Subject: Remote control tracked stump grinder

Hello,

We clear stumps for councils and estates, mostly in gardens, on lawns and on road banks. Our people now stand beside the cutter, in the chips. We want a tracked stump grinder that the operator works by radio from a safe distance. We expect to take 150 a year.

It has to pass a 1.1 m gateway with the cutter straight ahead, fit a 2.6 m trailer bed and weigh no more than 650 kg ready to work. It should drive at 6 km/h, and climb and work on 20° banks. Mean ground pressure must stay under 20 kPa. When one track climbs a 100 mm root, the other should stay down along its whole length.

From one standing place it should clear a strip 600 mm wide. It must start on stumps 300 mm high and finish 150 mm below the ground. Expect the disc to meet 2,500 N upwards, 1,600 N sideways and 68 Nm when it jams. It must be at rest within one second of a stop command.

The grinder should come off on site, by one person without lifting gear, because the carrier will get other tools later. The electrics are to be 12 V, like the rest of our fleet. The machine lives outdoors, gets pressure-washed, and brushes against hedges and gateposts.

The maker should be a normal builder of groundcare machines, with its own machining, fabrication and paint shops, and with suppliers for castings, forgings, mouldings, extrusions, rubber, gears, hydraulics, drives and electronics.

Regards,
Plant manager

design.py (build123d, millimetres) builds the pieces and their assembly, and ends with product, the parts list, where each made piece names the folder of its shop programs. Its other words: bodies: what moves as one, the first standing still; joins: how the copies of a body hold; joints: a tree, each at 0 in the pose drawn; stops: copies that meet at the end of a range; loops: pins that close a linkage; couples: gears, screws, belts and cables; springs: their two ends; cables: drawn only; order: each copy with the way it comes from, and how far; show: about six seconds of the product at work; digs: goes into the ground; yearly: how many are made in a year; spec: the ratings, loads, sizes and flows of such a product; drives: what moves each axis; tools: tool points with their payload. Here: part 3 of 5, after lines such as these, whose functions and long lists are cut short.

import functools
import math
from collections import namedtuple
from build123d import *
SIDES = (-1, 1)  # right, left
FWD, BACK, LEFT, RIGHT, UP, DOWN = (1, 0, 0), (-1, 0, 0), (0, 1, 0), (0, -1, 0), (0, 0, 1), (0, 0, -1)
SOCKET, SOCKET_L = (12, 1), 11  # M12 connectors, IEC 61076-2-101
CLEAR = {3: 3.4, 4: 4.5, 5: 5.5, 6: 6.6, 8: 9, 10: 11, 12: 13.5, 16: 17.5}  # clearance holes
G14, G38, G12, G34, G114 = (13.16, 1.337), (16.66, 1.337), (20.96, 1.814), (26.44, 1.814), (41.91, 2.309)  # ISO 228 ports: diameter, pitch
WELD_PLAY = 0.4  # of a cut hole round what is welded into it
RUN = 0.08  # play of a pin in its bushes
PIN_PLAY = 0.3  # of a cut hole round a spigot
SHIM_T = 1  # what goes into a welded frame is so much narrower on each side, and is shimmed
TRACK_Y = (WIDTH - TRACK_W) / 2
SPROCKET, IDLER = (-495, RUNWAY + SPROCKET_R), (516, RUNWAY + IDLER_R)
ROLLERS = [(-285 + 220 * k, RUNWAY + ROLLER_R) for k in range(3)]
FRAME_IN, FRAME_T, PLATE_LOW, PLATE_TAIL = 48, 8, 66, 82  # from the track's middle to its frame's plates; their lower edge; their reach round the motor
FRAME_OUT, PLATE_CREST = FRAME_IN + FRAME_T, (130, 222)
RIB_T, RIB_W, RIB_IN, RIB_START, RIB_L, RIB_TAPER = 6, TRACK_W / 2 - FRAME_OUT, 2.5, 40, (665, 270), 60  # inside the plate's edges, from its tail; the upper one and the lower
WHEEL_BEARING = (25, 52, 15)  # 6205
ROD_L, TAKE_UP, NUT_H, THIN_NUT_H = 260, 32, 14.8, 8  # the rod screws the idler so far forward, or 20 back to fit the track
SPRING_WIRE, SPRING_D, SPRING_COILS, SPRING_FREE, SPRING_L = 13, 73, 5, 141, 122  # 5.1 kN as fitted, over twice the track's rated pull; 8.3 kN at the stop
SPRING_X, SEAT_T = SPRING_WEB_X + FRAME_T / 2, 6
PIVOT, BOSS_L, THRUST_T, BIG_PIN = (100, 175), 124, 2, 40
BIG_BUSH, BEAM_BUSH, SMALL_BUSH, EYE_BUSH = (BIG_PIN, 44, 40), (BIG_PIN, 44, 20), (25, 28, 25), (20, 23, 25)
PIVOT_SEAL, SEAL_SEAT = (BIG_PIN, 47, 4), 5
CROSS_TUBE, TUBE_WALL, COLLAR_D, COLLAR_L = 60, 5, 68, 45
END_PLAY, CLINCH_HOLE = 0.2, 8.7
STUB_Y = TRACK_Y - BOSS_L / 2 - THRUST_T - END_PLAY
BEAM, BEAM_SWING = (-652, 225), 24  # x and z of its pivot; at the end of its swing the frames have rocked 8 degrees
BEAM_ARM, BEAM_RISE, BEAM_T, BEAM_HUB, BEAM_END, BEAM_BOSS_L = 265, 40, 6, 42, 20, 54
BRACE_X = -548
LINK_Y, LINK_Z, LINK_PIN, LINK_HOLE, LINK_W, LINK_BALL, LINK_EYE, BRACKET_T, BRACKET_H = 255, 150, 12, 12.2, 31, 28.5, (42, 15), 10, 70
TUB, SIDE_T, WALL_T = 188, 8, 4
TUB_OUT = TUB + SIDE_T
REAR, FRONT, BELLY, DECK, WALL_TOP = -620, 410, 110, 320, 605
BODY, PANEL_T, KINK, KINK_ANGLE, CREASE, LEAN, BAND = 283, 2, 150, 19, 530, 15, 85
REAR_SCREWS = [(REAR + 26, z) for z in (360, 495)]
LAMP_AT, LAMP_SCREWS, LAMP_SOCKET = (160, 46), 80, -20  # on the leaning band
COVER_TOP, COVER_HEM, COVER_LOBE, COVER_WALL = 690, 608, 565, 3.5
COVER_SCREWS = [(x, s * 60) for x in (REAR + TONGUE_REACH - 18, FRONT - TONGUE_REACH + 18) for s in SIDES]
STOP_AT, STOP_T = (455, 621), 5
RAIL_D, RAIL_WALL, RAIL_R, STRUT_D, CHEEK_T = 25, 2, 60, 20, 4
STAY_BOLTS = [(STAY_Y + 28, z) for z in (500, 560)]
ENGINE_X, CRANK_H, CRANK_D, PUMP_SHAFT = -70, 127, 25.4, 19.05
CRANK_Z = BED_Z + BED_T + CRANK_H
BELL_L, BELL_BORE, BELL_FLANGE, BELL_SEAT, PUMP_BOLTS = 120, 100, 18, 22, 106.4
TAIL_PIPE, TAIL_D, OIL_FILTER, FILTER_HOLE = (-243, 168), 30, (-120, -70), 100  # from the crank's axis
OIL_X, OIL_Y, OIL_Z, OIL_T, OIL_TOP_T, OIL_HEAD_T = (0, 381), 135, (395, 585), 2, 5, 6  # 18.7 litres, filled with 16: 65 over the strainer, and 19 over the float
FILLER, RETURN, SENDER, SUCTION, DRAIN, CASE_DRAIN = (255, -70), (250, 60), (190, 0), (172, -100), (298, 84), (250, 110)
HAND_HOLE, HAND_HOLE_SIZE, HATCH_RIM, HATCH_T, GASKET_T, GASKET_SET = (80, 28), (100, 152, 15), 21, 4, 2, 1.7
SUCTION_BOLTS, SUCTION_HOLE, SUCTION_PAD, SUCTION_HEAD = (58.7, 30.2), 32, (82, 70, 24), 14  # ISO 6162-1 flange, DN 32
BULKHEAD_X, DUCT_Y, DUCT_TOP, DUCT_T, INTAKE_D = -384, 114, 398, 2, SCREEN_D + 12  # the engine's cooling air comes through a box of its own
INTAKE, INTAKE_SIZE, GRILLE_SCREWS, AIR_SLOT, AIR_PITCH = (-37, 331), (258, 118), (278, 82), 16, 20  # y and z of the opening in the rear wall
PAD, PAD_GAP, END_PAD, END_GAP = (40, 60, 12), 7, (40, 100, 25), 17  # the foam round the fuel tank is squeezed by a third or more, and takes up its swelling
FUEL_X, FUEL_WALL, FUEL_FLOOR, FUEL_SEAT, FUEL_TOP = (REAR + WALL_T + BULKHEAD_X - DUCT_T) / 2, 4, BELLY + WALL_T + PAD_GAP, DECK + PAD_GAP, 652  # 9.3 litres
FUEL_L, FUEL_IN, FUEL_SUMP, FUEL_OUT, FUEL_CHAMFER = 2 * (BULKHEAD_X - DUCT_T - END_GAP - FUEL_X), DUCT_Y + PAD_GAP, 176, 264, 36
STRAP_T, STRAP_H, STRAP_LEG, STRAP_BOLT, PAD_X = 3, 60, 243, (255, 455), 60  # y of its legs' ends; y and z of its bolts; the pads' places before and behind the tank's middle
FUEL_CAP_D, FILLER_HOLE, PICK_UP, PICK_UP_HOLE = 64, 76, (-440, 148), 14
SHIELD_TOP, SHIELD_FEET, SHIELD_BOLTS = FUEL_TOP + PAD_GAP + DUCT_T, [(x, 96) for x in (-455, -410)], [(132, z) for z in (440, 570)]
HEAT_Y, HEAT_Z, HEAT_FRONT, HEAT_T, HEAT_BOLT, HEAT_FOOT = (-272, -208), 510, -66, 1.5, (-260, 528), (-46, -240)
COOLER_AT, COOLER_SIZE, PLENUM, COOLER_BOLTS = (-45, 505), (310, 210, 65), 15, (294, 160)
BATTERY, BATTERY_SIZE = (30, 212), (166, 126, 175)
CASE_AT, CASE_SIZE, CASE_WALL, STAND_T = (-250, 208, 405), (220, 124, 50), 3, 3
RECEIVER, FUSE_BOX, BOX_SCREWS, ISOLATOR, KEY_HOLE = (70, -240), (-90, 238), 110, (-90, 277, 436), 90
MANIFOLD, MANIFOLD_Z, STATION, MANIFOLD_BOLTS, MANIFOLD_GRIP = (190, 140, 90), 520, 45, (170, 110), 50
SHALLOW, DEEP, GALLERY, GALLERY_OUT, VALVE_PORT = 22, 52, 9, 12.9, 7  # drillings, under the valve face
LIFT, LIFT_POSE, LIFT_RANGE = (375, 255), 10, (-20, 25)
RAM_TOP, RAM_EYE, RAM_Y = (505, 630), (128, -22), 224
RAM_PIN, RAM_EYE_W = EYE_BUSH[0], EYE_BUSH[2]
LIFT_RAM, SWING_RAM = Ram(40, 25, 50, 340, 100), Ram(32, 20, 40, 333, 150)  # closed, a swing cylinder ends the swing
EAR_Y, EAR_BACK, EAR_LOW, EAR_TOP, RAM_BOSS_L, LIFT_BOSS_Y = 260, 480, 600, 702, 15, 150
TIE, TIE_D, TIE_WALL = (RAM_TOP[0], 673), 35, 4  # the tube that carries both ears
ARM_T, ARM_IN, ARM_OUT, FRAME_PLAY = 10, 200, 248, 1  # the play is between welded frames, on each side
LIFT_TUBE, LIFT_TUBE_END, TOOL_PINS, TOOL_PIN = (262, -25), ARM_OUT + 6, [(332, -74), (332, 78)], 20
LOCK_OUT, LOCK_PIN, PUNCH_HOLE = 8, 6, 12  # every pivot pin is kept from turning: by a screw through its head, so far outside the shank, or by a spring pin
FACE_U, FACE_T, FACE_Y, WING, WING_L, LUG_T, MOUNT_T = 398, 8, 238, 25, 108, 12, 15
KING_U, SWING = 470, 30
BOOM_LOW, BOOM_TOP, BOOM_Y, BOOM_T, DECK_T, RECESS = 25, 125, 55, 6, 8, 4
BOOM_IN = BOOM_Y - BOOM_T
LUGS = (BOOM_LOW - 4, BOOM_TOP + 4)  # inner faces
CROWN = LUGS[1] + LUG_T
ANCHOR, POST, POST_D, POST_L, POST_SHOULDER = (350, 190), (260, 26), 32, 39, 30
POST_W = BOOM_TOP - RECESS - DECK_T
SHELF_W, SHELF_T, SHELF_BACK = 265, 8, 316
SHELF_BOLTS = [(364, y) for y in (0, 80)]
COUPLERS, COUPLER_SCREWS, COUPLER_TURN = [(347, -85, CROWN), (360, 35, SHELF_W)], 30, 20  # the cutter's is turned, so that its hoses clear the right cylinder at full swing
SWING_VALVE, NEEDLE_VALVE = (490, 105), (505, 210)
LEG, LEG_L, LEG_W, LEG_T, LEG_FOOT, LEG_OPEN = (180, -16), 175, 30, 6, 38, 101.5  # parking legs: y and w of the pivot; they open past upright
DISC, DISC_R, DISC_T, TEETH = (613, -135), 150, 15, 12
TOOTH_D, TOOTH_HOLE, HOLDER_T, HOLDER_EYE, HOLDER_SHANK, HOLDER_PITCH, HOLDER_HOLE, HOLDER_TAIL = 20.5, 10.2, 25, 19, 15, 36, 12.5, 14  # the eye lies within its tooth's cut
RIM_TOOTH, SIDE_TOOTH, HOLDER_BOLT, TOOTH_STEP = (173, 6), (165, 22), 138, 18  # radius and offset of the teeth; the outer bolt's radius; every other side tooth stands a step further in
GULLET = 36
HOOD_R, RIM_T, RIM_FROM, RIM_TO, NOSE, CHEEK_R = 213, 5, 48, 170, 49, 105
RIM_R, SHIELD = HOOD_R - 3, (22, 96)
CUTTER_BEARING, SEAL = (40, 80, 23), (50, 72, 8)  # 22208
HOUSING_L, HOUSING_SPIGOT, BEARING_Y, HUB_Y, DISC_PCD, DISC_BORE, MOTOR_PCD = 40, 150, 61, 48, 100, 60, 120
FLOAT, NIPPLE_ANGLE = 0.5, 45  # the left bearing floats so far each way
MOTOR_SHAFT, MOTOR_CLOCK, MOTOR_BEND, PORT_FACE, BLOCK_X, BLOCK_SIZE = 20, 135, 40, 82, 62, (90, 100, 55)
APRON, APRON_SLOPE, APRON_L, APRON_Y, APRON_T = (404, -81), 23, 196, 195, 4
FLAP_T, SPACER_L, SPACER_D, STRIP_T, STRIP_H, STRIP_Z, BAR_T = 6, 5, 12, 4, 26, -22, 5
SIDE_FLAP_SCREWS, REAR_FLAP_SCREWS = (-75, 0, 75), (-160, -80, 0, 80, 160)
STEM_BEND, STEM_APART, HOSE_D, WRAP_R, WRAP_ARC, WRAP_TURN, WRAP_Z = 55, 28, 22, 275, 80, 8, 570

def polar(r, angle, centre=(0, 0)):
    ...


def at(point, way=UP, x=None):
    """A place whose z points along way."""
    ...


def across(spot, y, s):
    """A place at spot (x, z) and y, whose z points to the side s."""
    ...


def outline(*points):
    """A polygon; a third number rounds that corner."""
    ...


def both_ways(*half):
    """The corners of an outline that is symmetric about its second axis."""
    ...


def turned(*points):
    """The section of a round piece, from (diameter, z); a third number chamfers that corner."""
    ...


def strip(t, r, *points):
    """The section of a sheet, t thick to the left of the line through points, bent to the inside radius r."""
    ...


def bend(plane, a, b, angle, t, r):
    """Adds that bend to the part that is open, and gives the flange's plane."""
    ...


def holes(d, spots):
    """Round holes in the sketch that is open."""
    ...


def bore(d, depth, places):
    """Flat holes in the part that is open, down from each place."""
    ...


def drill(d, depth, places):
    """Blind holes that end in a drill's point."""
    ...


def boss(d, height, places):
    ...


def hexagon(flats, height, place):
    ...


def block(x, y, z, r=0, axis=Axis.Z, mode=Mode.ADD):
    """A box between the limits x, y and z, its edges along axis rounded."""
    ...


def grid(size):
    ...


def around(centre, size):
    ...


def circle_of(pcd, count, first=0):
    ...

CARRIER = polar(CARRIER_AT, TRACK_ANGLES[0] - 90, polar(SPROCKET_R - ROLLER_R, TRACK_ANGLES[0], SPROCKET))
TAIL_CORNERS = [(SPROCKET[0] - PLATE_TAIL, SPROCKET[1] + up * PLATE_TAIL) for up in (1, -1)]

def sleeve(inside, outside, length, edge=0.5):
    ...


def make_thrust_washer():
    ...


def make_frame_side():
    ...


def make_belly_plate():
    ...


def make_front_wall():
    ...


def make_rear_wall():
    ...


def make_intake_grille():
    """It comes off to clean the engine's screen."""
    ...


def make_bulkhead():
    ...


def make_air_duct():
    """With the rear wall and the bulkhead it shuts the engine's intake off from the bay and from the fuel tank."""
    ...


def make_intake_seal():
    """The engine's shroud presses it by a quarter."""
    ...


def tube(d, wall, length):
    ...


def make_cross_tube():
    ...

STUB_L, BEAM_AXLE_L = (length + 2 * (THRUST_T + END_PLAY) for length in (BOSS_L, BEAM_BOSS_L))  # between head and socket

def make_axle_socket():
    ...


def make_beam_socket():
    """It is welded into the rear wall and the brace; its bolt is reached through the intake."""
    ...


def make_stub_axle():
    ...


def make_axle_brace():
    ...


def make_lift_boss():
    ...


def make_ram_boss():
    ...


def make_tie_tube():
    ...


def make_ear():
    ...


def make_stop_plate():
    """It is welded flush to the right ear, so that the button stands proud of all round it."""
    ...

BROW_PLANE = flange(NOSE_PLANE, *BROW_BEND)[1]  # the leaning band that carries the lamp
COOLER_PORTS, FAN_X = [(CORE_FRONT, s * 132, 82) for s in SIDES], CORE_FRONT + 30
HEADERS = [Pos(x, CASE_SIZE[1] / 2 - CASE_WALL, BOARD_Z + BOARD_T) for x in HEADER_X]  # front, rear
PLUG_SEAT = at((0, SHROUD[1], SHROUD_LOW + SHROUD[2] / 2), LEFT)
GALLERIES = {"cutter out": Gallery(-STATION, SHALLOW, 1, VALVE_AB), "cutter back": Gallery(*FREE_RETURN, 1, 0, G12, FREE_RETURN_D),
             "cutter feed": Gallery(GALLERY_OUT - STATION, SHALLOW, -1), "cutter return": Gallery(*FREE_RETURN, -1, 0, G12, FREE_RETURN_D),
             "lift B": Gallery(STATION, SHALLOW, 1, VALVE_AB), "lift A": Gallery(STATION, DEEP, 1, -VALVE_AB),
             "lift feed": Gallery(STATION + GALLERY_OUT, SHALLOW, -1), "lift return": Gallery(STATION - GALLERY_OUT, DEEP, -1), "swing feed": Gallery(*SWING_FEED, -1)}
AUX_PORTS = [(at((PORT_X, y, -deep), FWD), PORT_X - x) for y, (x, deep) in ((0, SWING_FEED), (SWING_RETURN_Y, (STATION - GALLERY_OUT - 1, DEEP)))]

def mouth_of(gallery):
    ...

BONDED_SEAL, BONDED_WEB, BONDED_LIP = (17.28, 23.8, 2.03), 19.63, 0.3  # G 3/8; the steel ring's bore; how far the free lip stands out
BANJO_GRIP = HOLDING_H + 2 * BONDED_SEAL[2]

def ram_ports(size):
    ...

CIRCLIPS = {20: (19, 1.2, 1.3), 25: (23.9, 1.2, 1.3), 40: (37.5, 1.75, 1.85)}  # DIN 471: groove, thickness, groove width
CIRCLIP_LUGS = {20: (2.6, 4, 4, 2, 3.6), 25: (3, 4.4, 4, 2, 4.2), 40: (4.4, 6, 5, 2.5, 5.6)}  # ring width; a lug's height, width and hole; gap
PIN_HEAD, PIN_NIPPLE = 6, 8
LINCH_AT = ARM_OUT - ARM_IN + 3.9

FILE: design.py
def make_tool_pin():
    """Its tapered nose draws the holes into line."""
    shank, end = TOOL_PIN - RUN, -LINCH_AT - 12
    with BuildPart() as pin:
        revolve(turned((0, 8), (30, 8, 1), (30, 0), (shank, 0), (shank, end + 7), (shank - 6, end), (0, end)), Axis.Z)
        bore(6.5, TOOL_PIN, [at((TOOL_PIN / 2, 0, -LINCH_AT), FWD)])
    return pin.part


# ---------------------------------------------------------------- lift frame and swing frame

def make_lift_arm():
    (u, low), (_, high) = TOOL_PINS
    with BuildPart() as arm:
        with BuildSketch(Plane.XZ):
            add(outline((-44, -44, 43), (110, -56, 100), (u - 15, low - 30, 30), (u + 30, low - 30, 29), (u + 30, high + 30, 29), (u - 25, high + 30, 25), (225, 10, 30), (120, 6, 80), (20, 44, 40), (-44, 44, 43)))
            holes(42 + WELD_PLAY, [(0, 0)])
            holes(CROSS_TUBE + WELD_PLAY, [LIFT_TUBE])
            holes(RAM_PIN, [RAM_EYE, *TOOL_PINS])  # reamed in line after welding
            holes(6, [(RAM_EYE[0] - RAM_PIN / 2 - LOCK_OUT, RAM_EYE[1])])
        extrude(amount=ARM_T / 2, both=True)
    return arm.part


def make_lift_tube():
    return tube(CROSS_TUBE, TUBE_WALL, 2 * LIFT_TUBE_END)


ARM_BOSS_L = ARM_OUT - ARM_IN + 6


def make_arm_boss():
    return sleeve(SMALL_BUSH[1], 42, ARM_BOSS_L, 0.5)


def make_face_plate():
    plane, root = Plane.YZ.offset(FACE_U - FACE_T), -30
    with BuildPart() as plate:
        with BuildSketch(plane):
            add(outline(*both_ways((165, -50, 10), (178, -102, 8), (FACE_Y - 6, -102, 8), (FACE_Y - 6, root), (FACE_Y, root), (FACE_Y, LUGS[1]))))
            with Locations((0, LUGS[0] - LUG_T / 2)):
                Rectangle(180 + WELD_PLAY, LUG_T + WELD_PLAY, mode=Mode.SUBTRACT)  # the lower lug comes through
        extrude(amount=FACE_T)
        high = LUGS[1] - root
        left = bend(plane, (FACE_Y, LUGS[1]), (FACE_Y, root), -WING, FACE_T, 18)
        extrude(left * outline((0, 0), (high, 0), (58, WING_L, 10), (0, WING_L, 10)), FACE_T)
        right = bend(plane, (-FACE_Y, root), (-FACE_Y, LUGS[1]), -WING, FACE_T, 18)
        extrude(right * outline((0, 0), (high, 0), (high, WING_L, 10), (high - 58, WING_L, 10)), FACE_T)
    return plate.part


def across_plan(*half):
    """The outline of a plan (u, y) that is symmetric about the centre line."""
    return outline(*half, *[(p[0], -p[1], *p[2:]) for p in half[::-1]])


def make_crown_plate():
    with BuildPart() as plate:
        with BuildSketch():
            add(across_plan((315, 232, 20), (FACE_U + 6, 232, 10), (FACE_U + 6, 105, 20), (KING_U + 42, 30, 30)))
            holes(BIG_PIN, [(KING_U, 0)])  # bored in line after welding
            holes(6, [(KING_U - BIG_PIN / 2 - LOCK_OUT, 0)])
            holes(POST_D + WELD_PLAY, [(ANCHOR[0], s * ANCHOR[1]) for s in SIDES])
            holes(10, SHELF_BOLTS)
            holes(6, [polar(s * COUPLER_SCREWS / 2, COUPLER_TURN, COUPLERS[0]) for s in SIDES])
        extrude(amount=LUG_T)
    return plate.part


def make_lower_lug():
    back = FACE_U - FACE_T
    with BuildPart() as lug:
        with BuildSketch():
            add(across_plan((330, 120, 20), (368, 185, 10), (368, ARM_IN + ARM_T + FRAME_PLAY), (back, ARM_IN + ARM_T + FRAME_PLAY), (back, 90), (FACE_U + 10, 90, 10), (KING_U + 42, 30, 30)))
            holes(BIG_PIN, [(KING_U, 0)])
        extrude(amount=LUG_T)
    return lug.part


def make_mount_plate():
    """The tool is hung on its upper pins; as it is lifted, the rear edge meets the lift's tube, and the lower holes are in line."""
    (u, low), (_, high), back = *TOOL_PINS, FACE_U - FACE_T
    slope = math.degrees(math.atan2(high - LIFT_TUBE[1], u - LIFT_TUBE[0]))
    stop = polar(CROSS_TUBE / 2 + 0.3, slope - 90, LIFT_TUBE)
    with BuildPart() as plate:
        with BuildSketch(Plane.XZ):
            add(outline((*polar(-22, slope, stop), 8), (u - 22, low - 28, 27), (back, low - 22), (back, LUGS[1]), (u - 8, LUGS[1]), (u - 28, 100, 20), (*polar(30, slope, stop), 20)))
            holes(TOOL_PIN, TOOL_PINS)  # reamed in line after welding
        extrude(amount=MOUNT_T / 2, both=True)
    return plate.part


def make_parking_leg():
    """Its pivot is the origin, and it lies along x. Folded, its foot meets the lower lug; open, its edge meets the mount plate."""
    half, toe, r = LEG_W / 2, LUGS[0] - LUG_T - LEG[1], 6
    end = LEG_L - LEG_T - r
    with BuildPart() as leg:
        with BuildSketch():
            Circle(half)
            add(outline((0, -half), (end - 45, -half, 30), (end - 10, -toe), (end, -toe), (end, toe), (end - 10, toe), (end - 45, half, 30), (0, half)))
            holes(9.5, [(0, 0)])
        extrude(amount=LEG_T)
        extrude(bend(Plane.XY, (end, toe), (end, -toe), 90, LEG_T, r) * outline((0, 0), (2 * toe, 0), (2 * toe, LEG_FOOT - LEG_T - r, 8), (0, LEG_FOOT - LEG_T - r, 8)), LEG_T)
    return leg.part


POST_SINK, POST_THREAD = POST_SHOULDER - RAM_EYE_W - 0.5, 22


def cylinder_post(below):
    """The cylinder's eye turns on a hardened shoulder screw, which is sunk into the post."""
    floor = POST_L - POST_SINK
    with BuildPart() as post:
        revolve(turned((0, -below), (POST_D, -below, 1), (POST_D, POST_L, 1), (RAM_PIN, POST_L), (RAM_PIN, floor), (0, floor)), Axis.Z)
        drill(16, POST_THREAD + 6.5, [Pos(0, 0, floor)])
    return post.part


def make_ram_post():
    return cylinder_post(0)


def make_boom_post():
    """It is welded into the boom's top and bottom."""
    return cylinder_post(POST_W - BOOM_LOW)


def make_post_bolt():
    with BuildPart() as bolt:
        revolve(turned((0, -POST_THREAD), (16, -POST_THREAD, 1), (16, 0), (RAM_PIN - 0.04, 0), (RAM_PIN - 0.04, POST_SHOULDER), (30, POST_SHOULDER), (30, POST_SHOULDER + 14, 1), (0, POST_SHOULDER + 14)), Axis.Z)
        with BuildSketch(Plane.XY.offset(POST_SHOULDER + 14)):
            RegularPolygon(5, 6, major_radius=False)
        extrude(amount=-8, mode=Mode.SUBTRACT)
    return bolt.part


def make_valve_shelf():
    with BuildPart() as shelf:
        extrude(Plane.XZ.offset(30) * strip(SHELF_T, 10, (545, SHELF_W), (SHELF_BACK, SHELF_W), (SHELF_BACK, CROWN), (384, CROWN)), -280)
        extrude(outline((300, -30), (545, -30, 20), (545, 245, 20), (450, 245, 20), (385, 110, 10), (300, 110)), 300, mode=Mode.INTERSECT)
        bore(CLEAR[10], SHELF_T, [Pos(u, y, CROWN + SHELF_T) for u, y in SHELF_BOLTS])
        bore(26, SHELF_T, [Pos(u, y, SHELF_W) for u, y in SHELF_BOLTS])  # a socket reaches the bolts
        bore(6, SHELF_T, [Pos(COUPLERS[1][0] + s * COUPLER_SCREWS / 2, COUPLERS[1][1], SHELF_W) for s in SIDES])
        bore(CLEAR[6], SHELF_T, [Pos(u, y + s * reach, SHELF_W) for (u, y), reach in ((SWING_VALVE, 30), (NEEDLE_VALVE, 18)) for s in SIDES])
    return shelf.part


COUPLER_H, COUPLER_APART, COUPLER_BASE = 105, 26, 34


def make_twin_coupler():
    with BuildPart() as coupler:
        block((-22, 22), (-46, 46), (0, COUPLER_BASE), 4)
        for s in SIDES:
            with Locations((0, s * COUPLER_APART)):
                add(knurled_coupler())
            boss(24, 16, [at((22, s * COUPLER_APART, 18), FWD)])
        bore(CLEAR[6], COUPLER_BASE, [Pos(s * COUPLER_SCREWS / 2, 0, COUPLER_BASE) for s in SIDES])
    return coupler.part


def knurled_coupler():
    with BuildPart() as body:
        revolve(turned((0, 30), (26, 30), (26, 46), (34, 46), (34, 78, 2), (28, 78), (28, 84), (31, 84), (31, 96, 2), (24, 96), (24, COUPLER_H), (0, COUPLER_H)), Axis.Z)
    return body.part


SWING_VALVE_PORTS = [at((-32, -30, 18), BACK), at((32, -30, 18), FWD), at((-32, 5, 18), BACK), at((-32, 30, 18), BACK)]  # P, T, A, B


def make_swing_valve():
    with BuildPart() as valve:
        block((-32, 32), (-48, 48), (0, 46), 3)
        boss(38, 46, [at((0, s * 48, 25), (0, s, 0)) for s in SIDES])  # coils
        boss(18, 14, SWING_VALVE_PORTS)
        boss(SOCKET[0], SOCKET_L, [Pos(0, 0, 46)])
        bore(6, 14, [at((0, s * 30, 0), DOWN) for s in SIDES])
    return valve.part


NEEDLE_PORTS = [at((-25, y, z), BACK) for z in (-13, -33) for y in (-14, 14)] + [at((x, -28, -23), RIGHT) for x in (-12, 12)]  # two in, four out


def make_needle_valve():
    """It sets the swing's speed. Each inlet feeds the piston side of one cylinder and the rod side of the other."""
    with BuildPart() as valve:
        block((-25, 25), (-28, 28), (-46, 0), 3)
        boss(14, 12, NEEDLE_PORTS)
        boss(14, 22, [at((25, -10, -25), FWD)])
        bore(6, 13, [Pos(0, s * 18) for s in SIDES])
    return valve.part


def make_needle_knob():
    with BuildPart() as knob:
        revolve(Plane.XZ * outline((7.05, -8), (20, -8, 5), (20, 18, 9), (0, 18), (0, 0), (7.05, 0)), Axis.Z)
    return knob.part


# ---------------------------------------------------------------- boom and head

def nose_corner(offset, w):
    """Where the sloping nose, offset from the disc's centre, reaches the height w."""
    slope = math.radians(NOSE)
    return DISC[0] - (w - DISC[1]) / math.tan(slope) + offset / math.sin(slope), w


APRON_PLANE = Plane((APRON[0], 0, APRON[1]), (math.cos(math.radians(APRON_SLOPE)), 0, -math.sin(math.radians(APRON_SLOPE))), (math.sin(math.radians(APRON_SLOPE)), 0, math.cos(math.radians(APRON_SLOPE))))

def make_boom_side():
    stop = math.radians(SWING + 3)  # the rear corners stay clear of the face plate
    heel, edge = -(KING_U - FACE_U - BOOM_Y * math.sin(stop)) / math.cos(stop), DECK_T / 2 + RECESS
    apron = [APRON_PLANE.from_local_coords((x, 0, z)) for x, z in ((-APRON_L / 2, 0), (-APRON_L / 2, -40), (APRON_L / 2, -40))]
    start = 180 - NOSE - math.degrees(math.asin(edge / HOOD_R))
    with BuildPart() as side:
        with BuildSketch(Plane.XZ):
            add(outline((heel, BOOM_TOP), (heel, BOOM_LOW), (282, BOOM_LOW, 60), *[(p.X, p.Z) for p in apron], DISC, polar(HOOD_R, start, DISC), (*nose_corner(edge, BOOM_TOP), 20)))
            with BuildLine():
                ThreePointArc(*[polar(HOOD_R, a, DISC) for a in (start, 90, RIM_FROM)])
                FilletPolyline(polar(HOOD_R, RIM_FROM, DISC), polar(150, 53, DISC), polar(CHEEK_R, 38, DISC), radius=40)
                Polyline(polar(CHEEK_R, 38, DISC), DISC, polar(HOOD_R, start, DISC))
            make_face()
            add(outline((apron[2].X, apron[2].Z), polar(CHEEK_R, 225, DISC), DISC))
            with Locations(DISC):
                Circle(CHEEK_R)
            holes(HOUSING_SPIGOT + WELD_PLAY, [DISC])
            holes(26, [polar(140, 95, DISC)])  # a bar goes in here to hold the disc
        extrude(amount=BOOM_T / 2, both=True)
    return side.part


def make_boom_top():
    w, end = BOOM_TOP - RECESS, polar(DECK_T / 2, 90 - NOSE, polar(RIM_R, 180 - NOSE, DISC))
    with BuildPart() as top:
        extrude(Plane.XZ * strip(DECK_T, 18, end, nose_corner(DECK_T / 2, w), (-44, w)), BOOM_IN, both=True)
        bore(65 + WELD_PLAY, DECK_T, [Pos(0, 0, w)])
        bore(POST_D + WELD_PLAY, DECK_T, [Pos(POST[0], s * POST[1], w) for s in SIDES])
    return top.part


def make_boom_bottom():
    w = BOOM_LOW + RECESS
    with BuildPart() as bottom:
        extrude(Plane.XZ * strip(DECK_T, 18, (-44, w), (304, w), (398, -83)), BOOM_IN, both=True)
        bore(65 + WELD_PLAY, DECK_T, [Pos(0, 0, w + DECK_T)])
        bore(POST_D + WELD_PLAY, DECK_T, [Pos(POST[0], s * POST[1], w + DECK_T) for s in SIDES])
    return bottom.part


def make_guard_rim():
    with BuildPart() as rim:
        with BuildSketch(Plane.XZ):
            with BuildLine():
                outer, inner = (CenterArc((0, 0), r, RIM_FROM, RIM_TO - RIM_FROM) for r in (RIM_R, RIM_R - RIM_T))
                Line(outer @ 0, inner @ 0)
                Line(outer @ 1, inner @ 1)
            make_face()
        extrude(amount=BOOM_IN, both=True)
    return rim.part


KING_BOSS_L = LUGS[1] - LUGS[0] - 2 * THRUST_T - 0.8


def make_king_boss():
    return sleeve(BIG_BUSH[1], 65, KING_BOSS_L, 1)


SHOULDER = BEARING_Y - FLOAT - BOOM_IN
NIPPLE = at((*polar(75, NIPPLE_ANGLE), SHOULDER + FLOAT + CUTTER_BEARING[2] / 2), (*polar(1, NIPPLE_ANGLE), 0), UP)  # over the bearing's grease groove


def make_bearing_housing():
    with BuildPart() as housing:
        revolve(turned((SEAL[1], 0, 0.5), (HOUSING_SPIGOT, 0, 1), (HOUSING_SPIGOT, BOOM_T), (190, BOOM_T), (190, 15, 3), (150, 19), (150, 30), (144, HOUSING_L, 1), (CUTTER_BEARING[1], HOUSING_L, 0.5),
                       (CUTTER_BEARING[1], SHOULDER), (68, SHOULDER), (68, SEAL[2] + 0.5), (SEAL[1], SEAL[2] + 0.5)), Axis.Z)
        drill(10, 22, [Pos(x, y, HOUSING_L) for x, y in circle_of(MOTOR_PCD, 4)])
        bore(6, 9, [NIPPLE])
        bore(5, 38, [NIPPLE])
    return housing.part


def grease_nipple(d, flats):
    with BuildPart() as nipple:
        revolve(turned((0, -5.5), (d, -5.5, 0.6), (d, 0), (6, 0), (6, 3), (4.8, 5), (6.5, 7), (6.5, 8), (4, 10), (0, 10)), Axis.Z)
        hexagon(flats, 3, Location())
    return nipple.part


def make_grease_nipple():
    return grease_nipple(6, 7)


def make_pin_nipple():
    return grease_nipple(PIN_NIPPLE, 9)


def make_motor_shield():
    with BuildPart() as shield:
        extrude(outline((-58, 0), (-48, -36, 8), (48, -36, 8), (58, 0)), BOOM_T)
    return shield.part


def make_apron():
    half = (APRON_Y - BOOM_Y) / 2
    with BuildPart() as apron:
        extrude(Plane.YZ * strip(APRON_T, 5, (half, -38), (half, 0), (-half, 0)), APRON_L / 2, both=True)
        bore(CLEAR[8], APRON_T, [across((x, STRIP_Z), half, 1) for x in SIDE_FLAP_SCREWS])
    return apron.part


def clamp_bar(length, height, t, spots):
    with BuildPart() as bar:
        with BuildSketch():
            RectangleRounded(length, height, 3)
            holes(CLEAR[8], [(x, 0) for x in spots])
        extrude(amount=t)
    return bar.part


def make_flap_bar():
    return clamp_bar(2 * APRON_Y + 4, -2 * STRIP_Z, BAR_T, REAR_FLAP_SCREWS)


def make_side_strip():
    return clamp_bar(APRON_L, STRIP_H, STRIP_T, SIDE_FLAP_SCREWS)


def make_rear_strip():
    return clamp_bar(2 * APRON_Y, STRIP_H, STRIP_T, REAR_FLAP_SCREWS)


def make_side_flap():
    half = APRON_L / 2
    with BuildPart() as flap:
        with BuildSketch(Plane.XZ):
            add(outline((-half, -7), (half, -7), (half, -38), (half + 36, -185, 12), (-half + 44, -220, 12), (-half, -38)))
            holes(SPACER_D + 0.2, [(x, STRIP_Z) for x in SIDE_FLAP_SCREWS])
        extrude(amount=FLAP_T / 2, both=True)
    return flap.part


def make_rear_flap():
    with BuildPart() as flap:
        with BuildSketch():
            add(outline(*both_ways((APRON_Y, 15), (APRON_Y - 25, -170, 12))))
            holes(SPACER_D + 0.2, [(x, 0) for x in REAR_FLAP_SCREWS])
        extrude(amount=FLAP_T)
    return flap.part


# Each holder's kind, side and step inward. Opposite ones are alike, so the disc is in balance
HOLDERS = 2 * [("Rim", -1, 0), ("Left", 1, 0), ("Right", -1, TOOTH_STEP), ("Rim", 1, 0), ("Right", -1, 0), ("Left", 1, TOOTH_STEP)]
HOLDER_BOLTS = (HOLDER_BOLT, HOLDER_BOLT - HOLDER_PITCH)


def make_cutter_disc():
    with BuildPart() as disc:
        with BuildSketch():
            Circle(DISC_R)
            holes(GULLET, circle_of(2 * DISC_R, TEETH, 180 / TEETH))  # room for chips before each tooth
            holes(12, [polar(r - step, 360 * k / TEETH) for k, (_, _, step) in enumerate(HOLDERS) for r in HOLDER_BOLTS])
            holes(DISC_BORE + PIN_PLAY, [(0, 0)])
            holes(CLEAR[12], circle_of(DISC_PCD, 6))
        extrude(amount=DISC_T / 2, both=True)
    return disc.part


def holder_blank(tooth):
    """x outward from the disc's centre, z from its middle; the shank lies on the disc's face, and the tooth's hole runs along y."""
    (r, offset), face, back, eye = tooth, DISC_T / 2, DISC_T / 2 + HOLDER_SHANK, HOLDER_EYE / 2
    tail = HOLDER_BOLTS[1] - HOLDER_TAIL
    if offset < face:  # cranked over the rim
        neck = [(DISC_R + 3, face, 2), polar(eye, 235, tooth), polar(eye, 60, tooth), (DISC_R + 3, back, 6)]
    else:
        neck = [(r - 8, face, 4), polar(eye, -45, tooth), polar(eye, 150, tooth), (r - 12, back, 2)]
    with BuildPart() as blank:
        with BuildSketch(Plane.XZ):
            add(outline((tail, back, 3), (tail, face), *neck))
            with Locations(tooth):
                Circle(eye)
        extrude(amount=HOLDER_T / 2, both=True)
    return blank.part


def tooth_holder(tooth):
    """With its two bolts undone, it slides out of the open front of the guard."""
    with BuildPart() as holder:
        add(holder_blank(tooth))
        bore(TOOTH_HOLE, HOLDER_T, [across(tooth, HOLDER_T / 2, 1)])
        bore(HOLDER_HOLE, HOLDER_SHANK, [Pos(r, 0, DISC_T / 2 + HOLDER_SHANK) for r in HOLDER_BOLTS])
    return holder.part


def make_rim_holder():
    return tooth_holder(RIM_TOOTH)


def make_side_holder():
    return tooth_holder(SIDE_TOOTH)


def make_tooth():
    with BuildPart() as tooth:
        revolve(turned((0, -42), (10, -42, 1), (10, 0), (17, 0), (TOOTH_D, 14), (TOOTH_D - 5, 12), (0, 12)), Axis.Z)
    return tooth.part


def make_cutter_hub():
    d, face = CUTTER_BEARING[0] + 0.08, DISC_T / 2
    with BuildPart() as hub:
        revolve(turned((d, -HUB_Y, 0.5), (DISC_BORE, -HUB_Y, 1), (DISC_BORE, face), (126, face, 0.5), (126, face + 15, 1), (DISC_BORE, face + 15), (DISC_BORE, HUB_Y, 1), (d, HUB_Y, 0.5)), Axis.Z)
        block((0, 23.3), (-6, 6), (-HUB_Y, HUB_Y), mode=Mode.SUBTRACT)  # DIN 6885 keyway, 12 wide
        bore(12, 15, [Pos(x, y, face + 15) for x, y in circle_of(DISC_PCD, 6)])
    return hub.part


BEARING_END, HUB_KEY, KEY_FLOOR = BEARING_Y + CUTTER_BEARING[2], (12, 8, 50), 15
SHAFT_ENDS, SHAFT_SOCKET = (-BEARING_END - 5.5, BEARING_END - 0.5), 28


def make_cutter_shaft():
    """The bolt in its left end clamps bearings, sleeves and hub against its collar."""
    d, (right, left) = CUTTER_BEARING[0] + 0.02, SHAFT_ENDS
    with BuildPart() as shaft:
        revolve(turned((0, right), (48, right, 1), (48, -BEARING_END), (d, -BEARING_END), (d, left, 1), (0, left)), Axis.Z)
        drill(MOTOR_SHAFT - 0.5, SHAFT_SOCKET + 8, [at((0, 0, right), DOWN)])
        bore(MOTOR_SHAFT, SHAFT_SOCKET + 5, [at((0, 0, right), DOWN)])
        block((0, MOTOR_SHAFT / 2 + 2.8), (-3, 3), (right, right + SHAFT_SOCKET), mode=Mode.SUBTRACT)  # DIN 6885 keyway, 6 wide
        with BuildSketch(Plane.YZ.offset(KEY_FLOOR)):
            SlotOverall(HUB_KEY[2], HUB_KEY[0], rotation=90)
        extrude(amount=10, mode=Mode.SUBTRACT)
        drill(12, 32, [Pos(0, 0, left)])
    return shaft.part


def make_hub_key():
    with BuildPart() as key:
        with BuildSketch():
            SlotOverall(HUB_KEY[2], HUB_KEY[0])
        extrude(amount=HUB_KEY[1])
        chamfer(key.edges().group_by(Axis.Z)[0] + key.edges().group_by(Axis.Z)[-1], 0.5)
    return key.part


SLEEVE = (CUTTER_BEARING[0] + 0.06, SEAL[0], BEARING_Y - HUB_Y)


def make_seal_sleeve():
    return sleeve(*SLEEVE, 1)


def make_bearing_cap():
    with BuildPart() as cap:
        revolve(turned((0, 11), (64, 11), (64, FLOAT - 5), (CUTTER_BEARING[1] - 0.05, FLOAT - 5, 0.5), (CUTTER_BEARING[1] - 0.05, 0), (140, 0), (140, 8, 1), (84, 8), (76, 16), (0, 16)), Axis.Z)
        bore(CLEAR[10], 8, [Pos(x, y, 8) for x, y in circle_of(MOTOR_PCD, 4)])
    return cap.part


BLOCK_SCREWS, MOTOR_RIB = [(BLOCK_X + x, y) for x, y in grid((50, 48))], 8
LEAK_PORTS = [Pos(-22, 22, 68), at((BLOCK_X - BLOCK_SIZE[0] / 2 - 6, 22, PORT_FACE + 18), BACK)]  # the motor's case drains into the block, behind the brake spool


def make_cutter_motor():
    """A bent-axis motor; z is outward from its flange."""
    tilt = (math.sin(math.radians(MOTOR_BEND)), 0, math.cos(math.radians(MOTOR_BEND)))
    with BuildPart() as motor:
        block((-55, 55), (-55, 55), (0, 16), 12)
        revolve(Plane.XZ * outline((0, 16), (44, 16), (44, 46, 16), (30, 62, 8), (0, 62)), Axis.Z)
        for angle in (90, 180, 270):
            extrude(Rot(0, 0, angle) * (Plane.XZ * outline((30, 16), (54, 16), (54, 22, 3), (40, 54, 6), (30, 54))), MOTOR_RIB / 2, both=True)  # cast ribs
        boss(68, 75, [at((0, 0, 30), tilt, LEFT)])
        split(bisect_by=Plane.XY.offset(PORT_FACE - 4), keep=Keep.BOTTOM)
        block((BLOCK_X - 46, BLOCK_X + 40), (-33, 33), (PORT_FACE - 16, PORT_FACE), 8)
        boss(14, 20, [LEAK_PORTS[0] * Pos(0, 0, -20)])
        boss(CUTTER_BEARING[1] - 0.05, 4.8, [at((0, 0, 0), DOWN)])
        bore(66, 9, [at((0, 0, -5), DOWN)])
        bore(30.1, 45, [at((0, 0, -5), DOWN)])
        bore(CLEAR[10], 16, [Pos(x, y, 16) for x, y in circle_of(MOTOR_PCD, 4, 45)])
        bore(8, 13, [Pos(x, y, PORT_FACE) for x, y in BLOCK_SCREWS])
    return motor.part


def make_cutter_motor_shaft():
    with BuildPart() as shaft:
        revolve(turned((0, -30), (MOTOR_SHAFT - 0.02, -30, 1), (MOTOR_SHAFT - 0.02, 1), (30, 1), (30, 39.9), (0, 39.9)), Axis.Z)
        block((5, MOTOR_SHAFT / 2 + 2.5), (-2.99, 2.99), (-26, -1), 2.9, Axis.X)  # its key
    return shaft.part


STEM_PORTS = [at((BLOCK_X + BLOCK_SIZE[0] / 2, s * STEM_APART, PORT_FACE + BLOCK_SIZE[2] / 2), FWD, RIGHT) for s in SIDES]


def make_brake_valve():
    """The feed's pressure holds the motor's outlet open. When it falls, a spring shuts the outlet, and the motor pumps through the relief into its own inlet: 57 Nm stop the disc in 0.5 s."""
    long, wide, high = BLOCK_SIZE
    with BuildPart() as valve:
        block((BLOCK_X - long / 2, BLOCK_X + long / 2), (-wide / 2, wide / 2), (PORT_FACE, PORT_FACE + high), 4)
        hexagon(24, 14, at((BLOCK_X - long / 2, 0, PORT_FACE + 32), BACK))  # relief cartridge
        hexagon(24, 14, at((BLOCK_X - long / 2, -32, PORT_FACE + 32), BACK))  # brake spool
        boss(14, 6, [LEAK_PORTS[1] * Pos(0, 0, -6)])
        for s in SIDES:
            plug = at((BLOCK_X - 18, s * wide / 2, PORT_FACE + high / 2), (0, s, 0))  # the cross drilling's plugs
            boss(22, 4, [plug])
            bore(9, 4, [plug * Pos(0, 0, 4)])
        bore(CLEAR[8], high, [Pos(x, y, PORT_FACE + high) for x, y in BLOCK_SCREWS])
        bore(G12[0], 14, STEM_PORTS)
    return valve.part


STEM_KNEE, STEM_L = 40, 72
STEM_WAY = Vector(math.sin(math.radians(STEM_BEND)), 0, math.cos(math.radians(STEM_BEND)))


def make_hose_stem():
    knee = Vector(0, 0, STEM_KNEE)
    with BuildPart() as stem:
        with BuildLine() as path:
            FilletPolyline((0, 0, 0), knee, knee + STEM_WAY * 40, radius=26)
        with BuildSketch():
            Circle(9)
        sweep(path=path.wire())
        boss(G12[0], 13, [Pos(0, 0, -13)])
        hexagon(28, 22, Location())
        boss(27, STEM_L - 28, [at(knee + STEM_WAY * 28, STEM_WAY, LEFT)])  # ferrule
    return stem.part


def make_hose_wrap():
    """It rises along z and arches toward y."""
    axis, turns, inside = Axis((0, WRAP_R, 0), BACK), 17, HOSE_D + 0.3
    rings = [(inside + out, WRAP_ARC / turns * (k + part)) for k in range(turns) for out, part in ((2, 0), (4.5, 0.12), (4.5, 0.88))] + [(inside + 2, WRAP_ARC)]
    with BuildPart() as wrap:
        loft([Face(Wire.make_circle(r)).rotate(axis, angle) for r, angle in rings], ruled=True)
        revolve(Face(Wire.make_circle(inside)).rotate(axis, -1), axis, WRAP_ARC + 2, mode=Mode.SUBTRACT)
    return wrap.part


# ---------------------------------------------------------------- standard parts

HEXAGONS = {5: (8, 3.5), 6: (10, 4), 8: (13, 5.3), 10: (16, 6.4), 12: (18, 7.5), 16: (24, 10)}


@functools.cache
def screw(kind, d, length):
    with BuildPart() as part:
        revolve(turned((0, 0), (d, 0), (d, -length, min(0.6, 0.12 * d)), (0, -length)), Axis.Z)
        if kind == "ISO4017":
            hexagon(*HEXAGONS[d], Location())
        elif kind == "ISO4762":
            boss({4: 7, 5: 8.5, 8: 13, 10: 16, 6: 10}[d], d, [Location()])
        elif kind in ("ISO7380", "ISO7045"):
            head, high = (1.75 * d, 0.55 * d) if kind == "ISO7380" else (5.6, 2.4)
            revolve(turned((0, 0), (head, 0), (head, 0.15 * high), (0.9 * head, 0.45 * high), (0.45 * head, high), (0, high)), Axis.Z)
        if kind in ("ISO4762", "ISO7380"):
            top = part.part.bounding_box().max.Z
            with BuildSketch(Plane.XY.offset(top)):
                RegularPolygon((0.4 if kind == "ISO4762" else 0.32) * d, 6, major_radius=False)
            extrude(amount=-0.5 * top, mode=Mode.SUBTRACT)
    return part.part


@functools.cache
def nut(d, locking=False, high=None):
    high = high or {6: 5.2, 8: 6.8, 10: 8.4, 12: 10.8, 16: NUT_H}[d]
    with BuildPart() as part:
        hexagon(HEXAGONS[d][0], high, Location())
        if locking:
            boss(0.94 * HEXAGONS[d][0], 0.3 * d, [Pos(0, 0, high)])
        bore(d, 2 * d, [Pos(0, 0, 2 * d)])
    return part.part


@functools.cache
def ring(inside, outside, width):
    with BuildPart() as part:
        revolve(turned((inside, 0), (outside, 0), (outside, width), (inside, width)), Axis.Z)
    return part.part


def bush(inside, outside, length):
    """A wrapped bush, before it is pressed in."""
    return ring(inside, outside + (0.08 if inside > 30 else 0.06), length)


def bearing_rings(inside, outside, width):
    race = inside + 0.32 * (outside - inside)
    return ring(inside, race, width), ring(race + 0.1, outside, width)


@functools.cache
def circlip(d):
    (groove, t, _), (back, lug, wide, hole, gap) = CIRCLIPS[d], CIRCLIP_LUGS[d]
    inner, apart = groove / 2, (gap + wide) / 2
    with BuildPart() as clip:
        with BuildSketch() as flat:
            with Locations((0, 0.2 * back)):
                Circle(inner + 0.8 * back)
            with Locations(*[(s * apart, -0.6 * inner) for s in SIDES]):
                Rectangle(wide, inner + lug, align=(Align.CENTER, Align.MAX))
            Circle(inner + lug, mode=Mode.INTERSECT)
            Circle(inner, mode=Mode.SUBTRACT)
            Rectangle(gap, inner + 2 * lug, align=(Align.CENTER, Align.MAX), mode=Mode.SUBTRACT)
            fillet(flat.vertices(), 0.15 * back)
            holes(hole, [(s * apart, -math.sqrt((inner + lug - hole) ** 2 - apart ** 2)) for s in SIDES])
        extrude(amount=t)
    return clip.part


def make_clinch_nut():
    with BuildPart() as clinch:
        revolve(turned((6, -0.9), (CLINCH_HOLE, -0.9), (CLINCH_HOLE, 0), (11, 0), (11, 4), (6, 4)), Axis.Z)
    return clinch.part


WELD_NUT_H = 6.5


def make_weld_nut():
    with BuildPart() as weld_nut:
        hexagon(14, WELD_NUT_H, Location())
        bore(8, WELD_NUT_H, [Pos(0, 0, WELD_NUT_H)])
    return weld_nut.part


def make_shim():
    """It is slid round its bolt, from x."""
    with BuildPart() as shim:
        with BuildSketch():
            RectangleRounded(36, 36, 4)
            with Locations((-15, 0)):
                SlotCenterToCenter(30, 13, mode=Mode.SUBTRACT)
        extrude(amount=SHIM_T)
    return shim.part


def make_shaft_seal():
    r, outside, w = SEAL[0], SEAL[1] + 0.3, SEAL[2]  # its rubber case is so much over the bore
    with BuildPart() as seal:
        revolve(turned((r, 0.4), (r + 3, 0), (outside, 0, 0.5), (outside, w, 0.5), (outside - 5, w), (outside - 5, 2.4), (r + 5, 2.4), (r + 5, w - 0.5), (r + 3, w - 0.5), (r, 5.8), (r + 3, 2.2), (r, 1)), Axis.Z)
    return seal.part


def make_pivot_seal():
    """Its lip points out, toward z: it keeps water off, and lets old grease by."""
    inside, outside, w = PIVOT_SEAL
    with BuildPart() as seal:
        revolve(turned((inside + 1, 0), (outside + 0.3, 0, 0.3), (outside + 0.3, w), (outside - 2, w), (outside - 2, 1.4), (inside + 2.6, 1.4), (inside + 1, w - 0.2), (inside - 0.6, w - 0.8)), Axis.Z)
    return seal.part


def end_plug(d, wall):
    """Its three ribs are 0.6 over the tube's bore."""
    rib, core = d - 2 * wall + 0.6, d - 2 * wall - 2
    ribs = [p for z in (-13, -9, -5) for p in ((core, z), (rib, z + 2), (rib, z + 3), (core, z + 3))]
    with BuildPart() as plug:
        revolve(turned((0, 0), (core - 5, 0), (core - 5, -13), *ribs, (core, 0), (d, 0), (d, 4, 1.5), (0, 4)), Axis.Z)
    return plug.part


def make_rail_plug():
    return end_plug(RAIL_D, RAIL_WALL)


def make_tube_plug():
    return end_plug(CROSS_TUBE, TUBE_WALL)


def make_linch_pin():
    with BuildPart() as pin:
        revolve(turned((0, -42), (6, -42, 1.5), (6, 0), (0, 0)), Axis.Z)
        block((-5.25, 5.25), (-3.2, 3.2), (0, 9), 2, Axis.Y)
    return pin.part


def make_linch_ring():
    r, out = 22.3, 4.5
    with BuildPart() as ring_:
        with BuildLine(Plane.XZ):
            arc = ThreePointArc((out, 0), (0, -math.sqrt(r * r - out * out) - r), (-out, 0))
        with BuildSketch(Plane(arc @ 0, z_dir=arc % 0)):
            Circle(1.7)
        sweep()
        block((-5.25, 5.25), (-5, 5), (-5, 5), mode=Mode.SUBTRACT)  # its ends go into the pin's head
    return ring_.part


def spring_pin(length):
    """As fitted; it lies along z, about its middle."""
    with BuildPart() as pin:
        add(tube(LOCK_PIN, 1.2, length))
        chamfer([edge for edge in pin.edges().filter_by(GeomType.CIRCLE) if edge.radius > LOCK_PIN / 2 - 0.1], 0.6)
        block((-0.36, 0.36), (-LOCK_PIN, 0), (-length, length), mode=Mode.SUBTRACT)
    return pin.part


def make_leg_stud():
    with BuildPart() as stud_:
        revolve(turned((0, 0), (9, 0), (9, 1), (8, 1), (8, 20, 0.7), (0, 20)), Axis.Z)
    return stud_.part


LEG_SPRING = (8.2, 16, 0.9, 1.25)  # DIN 2093 A: bore, outside, thickness, free height
LEG_SPRING_H = 1  # as the lock nut sets it


def make_leg_spring():
    inside, outside, t, free = LEG_SPRING
    with BuildPart() as disc:
        revolve(turned((outside, 0), (outside, t), (inside, free), (inside, free - t)), Axis.Z)
    return disc.part


# ---------------------------------------------------------------- places

def spot(frame, *point):
    """A point of frame, in the product."""
    return [round(v, 4) for v in (frame * Pos(*point)).position]


def heading(frame, way):
    return [round(v, 6) for v in (frame * Pos(*way)).position - frame.position]


def opposite(place):
    """The place of a mirrored piece on the other side."""
    plane = Plane(place)
    return Location(Plane(*[(v.X, -v.Y, v.Z) for v in (plane.origin, plane.x_dir, plane.z_dir)]))


def facing(out):
    """Two places on one axis, out from the middle, each facing outward."""
    return [at((0, 0, s * out), (0, 0, s)) for s in SIDES]


def flanks(spots, y, outward=1):
    """Places at spots (x, z), y to the right and then y to the left."""
    return [across(p, s * y, s * outward) for s in SIDES for p in spots]


def ram(anchor, eye, ports):
    """The places of a cylinder's barrel and rod; its ports face as nearly toward ports as they can."""
    line, ports = (Vector(eye) - Vector(anchor)).normalized(), Vector(ports)
    return [Location(Plane(end, line, ports - line * ports.dot(line))) for end in (anchor, eye)]


def rib_places(tail, end, side):
    """A rib on each track frame, over (1) or under (-1) the inner plate's edge from tail to end."""
    slope = math.degrees(math.atan2(end[1] - tail[1], end[0] - tail[0]))
    start = Pos(RIB_START, 0, side * (RIB_IN + RIB_T / 2))
    return [Pos(tail[0], s * (TRACK_Y - FRAME_OUT), tail[1]) * Rot(0, -slope, 0) * start * Rot(90 + 90 * s, 0, 0) for s in SIDES]


UNITS = [Pos(0, s * TRACK_Y) for s in SIDES]
DRIVES = [across(SPROCKET, s * TRACK_Y, -s) for s in SIDES]
HUBS = [drive * Rot(0, 0, 180) for drive in DRIVES]
PIVOTS, IDLERS, ROLLER_HUBS = (flanks(spots, TRACK_Y) for spots in ([PIVOT], [IDLER], [*ROLLERS, CARRIER]))
WHEELS = ROLLER_HUBS + IDLERS
TENSIONERS = [at((0, s * TRACK_Y, IDLER[1]), FWD) for s in SIDES]
SEAT_X = SPRING_X + SPRING_L
UPPER_RIBS, LOWER_RIBS = rib_places(TAIL_CORNERS[0], PLATE_CREST, -1), rib_places(TAIL_CORNERS[1], (ROLLERS[0][0] + 30, PLATE_LOW), 1)
SHIM_WAYS = [DOWN] * len(ROLLERS) + [UP]  # where the rollers and their shims come from
ROLLER_SHIMS = [at(spot(hub, 0, 0, s * (FRAME_IN - SHIM_T)), heading(hub, (0, 0, s)), way) for hub, way in zip(ROLLER_HUBS, 2 * SHIM_WAYS) for s in SIDES]
BEAM_HUB_AT = at((BEAM[0], 0, BEAM[1]), BACK, RIGHT)
STUB_SOCKETS, BEAM_SOCKET = flanks([PIVOT], STUB_Y), at((BEAM[0] + BEAM_AXLE_L / 2, 0, BEAM[1]), BACK, UP)
STUB_HEADS, BEAM_HEAD = [socket * Pos(0, 0, STUB_L) for socket in STUB_SOCKETS], BEAM_SOCKET * Pos(0, 0, BEAM_AXLE_L)
LINK_TOPS, LINK_FEET = [at((BEAM[0], s * BEAM_ARM, BEAM[1] + BEAM_RISE), FWD) for s in SIDES], flanks([(BEAM[0], LINK_Z)], LINK_Y)
LINKS_AT = [at(top.position, top.position - foot.position) for top, foot in zip(LINK_TOPS, LINK_FEET)]
ACCESS = flanks([(ENGINE_X + OIL_FILTER[0], CRANK_Z + OIL_FILTER[1])], TUB + SIDE_T / 2)
LAMP = BROW_PLANE.location * Pos(*LAMP_AT, PANEL_T)
LAMPS = [LAMP, opposite(LAMP)]
STOP, ISOLATE = across(STOP_AT, -EAR_Y, -1), at(ISOLATOR, LEFT)
ENGINE, PUMP = Pos(ENGINE_X, 0, CRANK_Z), Pos(ENGINE_X + BELL_L, 0, CRANK_Z)
CRANK = ENGINE * at((0, 0, 0), FWD)
TANK_PORTS = [*[Pos(*port, OIL_Z[1]) for port in (FILLER, RETURN, SENDER)], *[at((*port, OIL_Z[0]), DOWN) for port in (DRAIN, CASE_DRAIN)]]
SUCTION_FACE, HATCH = at((*SUCTION, OIL_Z[0] - SUCTION_PAD[2]), DOWN), Pos(*HAND_HOLE, OIL_Z[1])
SUCTION_ELBOW = Pos(*SUCTION, OIL_Z[0])
FUEL_OUTLET = Pos(*PICK_UP, FUEL_TOP - 1)
STRAP_AT = [at((REAR, *STRAP_BOLT), BACK), at((BULKHEAD_X, *STRAP_BOLT), FWD)]
# The fuel tank's pads, by what they are stuck to
PADS = {"Left deck-1": [Pos(FUEL_X + s * PAD_X, 235, DECK) for s in SIDES],
        "Belly plate-1": [Pos(FUEL_X + s * 42, 150, BELLY + WALL_T) for s in SIDES],
        "Air duct-1": [at((FUEL_X, DUCT_Y, 200), LEFT)],
        "Tank shield-1": [*[at((FUEL_X + s * PAD_X, DUCT_Y, 595), LEFT) for s in SIDES], *[at((FUEL_X + s * PAD_X, 198, SHIELD_TOP - DUCT_T), DOWN) for s in SIDES]],
        "Tank strap-1": [at((FUEL_X + s * PAD_X, FUEL_OUT + PAD_GAP, STRAP_BOLT[1]), RIGHT) for s in SIDES]}
END_PADS = [at((x, y, z), way) for x, way in ((REAR + WALL_T, FWD), (BULKHEAD_X - DUCT_T, BACK)) for y, z in ((150, 250), (185, 530))]
GRILLE, GRILLE_AT = at((REAR, *INTAKE), BACK), [at((REAR, *spot), BACK) for spot in around(INTAKE, GRILLE_SCREWS)]
SHIELD_AT = [at((REAR, *spot), BACK) for spot in SHIELD_BOLTS]
SHIELD_FEET_AT, HEAT_AT = [Pos(*spot, DUCT_TOP) for spot in SHIELD_FEET], at((REAR, *HEAT_BOLT), BACK)
COOLER = Pos(REAR + WALL_T, *COOLER_AT)
FAN = COOLER * at((FAN_X, 0, 0), FWD)
BATTERY_TOP = DECK + BATTERY_SIZE[2]
CASE, FUSES = at(CASE_AT, LEFT, BACK), Pos(*FUSE_BOX, DECK + STAND_T)
LOOM_PLUGS = [CASE * header * PLUG_SEAT for header in HEADERS]
VALVE_FACE = at((FRONT + MANIFOLD[2], 0, MANIFOLD_Z), FWD)
VALVES = [VALVE_FACE * Pos(s * STATION, 0) for s in SIDES]  # cutter, lift
MANIFOLD_AT = [at((FRONT, y, MANIFOLD_Z + z), FWD) for y, z in grid(MANIFOLD_BOLTS)]
MOUTHS = {name: VALVE_FACE * mouth_of(gallery) for name, gallery in GALLERIES.items()}
TOOL_OUTLET, TOOL_RETURN = (MOUTHS[name] * Rot(0, 0, -40) for name in ("cutter out", "cutter back"))
AUX = [VALVE_FACE * mouth * Rot(0, 0, 90) for mouth, _ in AUX_PORTS]  # the swing's elbows point forward
BANJOS, HOLDING = [MOUTHS["lift B"], MOUTHS["lift A"]], MOUTHS["lift B"] * Pos((SHALLOW - DEEP) / 2, 0, BONDED_SEAL[2])
BANJO_SEALS = [banjo * Pos(0, 0, z) for z in (0, BANJO_GRIP - BONDED_SEAL[2]) for banjo in BANJOS]

TOOL = Pos(LIFT[0], 0, LIFT[1]) * Rot(0, -LIFT_POSE, 0)
BOOM = TOOL * Pos(KING_U, 0, 0)
HEAD = BOOM * Pos(DISC[0], 0, DISC[1])
SPIN = HEAD * across((0, 0), 0, 1)
APRONS = BOOM * APRON_PLANE.location
CURTAIN = APRONS * at((-APRON_L / 2, 0, STRIP_Z), BACK, RIGHT)
MOTOR_FACE, CAP = (HEAD * place for place in flanks([(0, 0)], BOOM_IN + HOUSING_L))
HOUSINGS = [HEAD * place * Rot(0, 0, turn) for place, turn in zip(flanks([(0, 0)], BOOM_IN), (0, -90))]  # both grease nipples point up and forward
MOTOR = MOTOR_FACE * Rot(0, 0, MOTOR_CLOCK)
STEMS = [MOTOR * port for port in STEM_PORTS]
STEM_ENDS = [stem * at(Vector(0, 0, STEM_KNEE) + STEM_WAY * STEM_L, STEM_WAY) for stem in STEMS]
WRAP = Pos(sum(end.position.X for end in STEM_ENDS) / 2, STEM_ENDS[0].position.Y, WRAP_Z) * Rot(0, 0, WRAP_TURN)
TEETH_AT = [SPIN * Rot(0, 0, 360 * k / TEETH) * Pos(-step, 0) for k, (_, _, step) in enumerate(HOLDERS)]
HOLDERS_AT = [place * Rot(90 - 90 * s, 0, 0) for place, (_, s, _) in zip(TEETH_AT, HOLDERS)]
TOOTH_SEATS = [place * Pos(r, 0, s * offset) for place, (kind, s, _) in zip(TEETH_AT, HOLDERS) for r, offset in [RIM_TOOTH if kind == "Rim" else SIDE_TOOTH]]
SIDE_FLAP_AT = [APRONS * place for place in flanks([(x, STRIP_Z) for x in SIDE_FLAP_SCREWS], APRON_Y)]
REAR_FLAP_AT = [CURTAIN * Pos(x, 0, BAR_T) for x in REAR_FLAP_SCREWS]
STAY_AT = [at((REAR, s * y, z), BACK) for s in SIDES for y, z in STAY_BOLTS]
POSTS = [TOOL * Pos(u, s * y, POST_W) for u, y in (ANCHOR, (KING_U + POST[0], POST[1])) for s in SIDES]
LIFT_RAMS = [ram((RAM_TOP[0], s * RAM_Y, RAM_TOP[1]), spot(TOOL, RAM_EYE[0], s * RAM_Y, RAM_EYE[1]), FWD) for s in SIDES]
SWING_RAMS = [ram(*[spot(post, 0, 0, POST_L + RAM_EYE_W / 2) for post in POSTS[k::2]], (0, s, 0)) for k, s in enumerate(SIDES)]

LIFT_PORTS, SWING_PORTS = ([barrel * port * Rot(0, 0, -90 * s) for s, (barrel, _) in zip(SIDES, rams) for port in ram_ports(size)] for rams, size in ((LIFT_RAMS, LIFT_RAM), (SWING_RAMS, SWING_RAM)))
LINCHES = [TOOL * Pos(u, s * (ARM_IN + LINCH_AT), w + TOOL_PIN / 2) * Rot(0, 0, 90 - 90 * s) for s in SIDES for u, w in TOOL_PINS]
EYES = [end for ends in LIFT_RAMS + SWING_RAMS for end in ends]
LIFT_PINS, ROD_PINS, KING_PIN = flanks([LIFT], ARM_IN - 2 + ARM_BOSS_L), [TOOL * place for place in flanks([RAM_EYE], ARM_OUT)], BOOM * Pos(0, 0, CROWN)
LEGS = [TOOL * at((FACE_U - FACE_T, s * LEG[0], LEG[1]), BACK, (0, -s, 0)) for s in SIDES]
COUPLER_AT = [TOOL * Pos(*place) * Rot(0, 0, turn) for place, turn in zip(COUPLERS, (COUPLER_TURN, 0))]
SWING_BLOCK, NEEDLE = TOOL * Pos(*SWING_VALVE, SHELF_W), TOOL * Pos(*NEEDLE_VALVE, SHELF_W - SHELF_T)
KNOB = NEEDLE * at((47, -10, -25), FWD)
CABLE_PLUGS = [*[lamp * at((LAMP_SOCKET, 0, -SOCKET_L), DOWN, BACK) for lamp in LAMPS], SWING_BLOCK * at((0, 0, 46 + SOCKET_L), UP, BACK)]


def behind(t):
    """On the far side of a wall t thick."""
    return at((0, 0, -t), DOWN)


def each(piece, places, *within):
    """The piece at each of places; with within, at each of those in every one of places."""
    return [place * inner * piece for place in places for inner in within or [Location()]]


if __name__ == "__main__":
    bolt, cap_screw, button = (functools.partial(screw, kind) for kind in ("ISO4017", "ISO4762", "ISO7380"))
    wheel_rings, cutter_rings = bearing_rings(*WHEEL_BEARING), bearing_rings(*CUTTER_BEARING)
    assembly = Compound(children=[
        # Chassis
        make_belly_plate(),  # Belly plate-1
        *each(make_frame_side(), [Pos(0, s * (TUB + SIDE_T / 2)) for s in SIDES]),  # Frame side
        make_front_wall(),  # Front wall-1
        make_rear_wall(),  # Rear wall-1
        across(PIVOT, 0, 1) * make_cross_tube(),  # Cross tube-1
        *each(make_axle_socket(), STUB_SOCKETS),  # Axle socket
        BEAM_SOCKET * make_beam_socket(),  # Beam socket-1
        Pos(BRACE_X, 0) * make_axle_brace(),  # Axle brace-1
        make_bulkhead(),  # Bulkhead-1
        make_air_duct(),  # Air duct-1
        *each(make_clinch_nut(), SHIELD_FEET_AT, behind(DUCT_T)),  # Duct nut
        at((BULKHEAD_X, 0, CRANK_Z), FWD) * make_intake_seal(),  # Intake seal-1
        GRILLE * make_intake_grille(),  # Intake grille-1
        *each(button(6, 12), GRILLE_AT, Pos(0, 0, DUCT_T)),  # Grille screw
        *each(make_lift_boss(), flanks([LIFT], TUB)),  # Lift boss
        *each(make_ram_boss(), flanks([RAM_TOP], TUB_OUT) + flanks([RAM_TOP], EAR_Y - SIDE_T, -1)),  # Ram boss
        across(TIE, 0, 1) * make_tie_tube(),  # Tie tube-1
        *each(make_ear(), [Pos(0, s * (EAR_Y - SIDE_T / 2)) for s in SIDES]),  # Ear
        *each(make_clinch_nut(), flanks(REAR_SCREWS, BODY) + [Pos(x, y, COVER_TOP - COVER_WALL) for x, y in COVER_SCREWS] + GRILLE_AT + MANIFOLD_AT, behind(WALL_T)),  # Wall nut
        STOP * make_stop_plate(),  # Stop plate-1
        *each(make_thrust_washer(), flanks([PIVOT], STUB_Y) + flanks([PIVOT], STUB_Y + STUB_L - THRUST_T)),  # Pivot washer
        *each(make_stub_axle(), STUB_HEADS),  # Stub axle
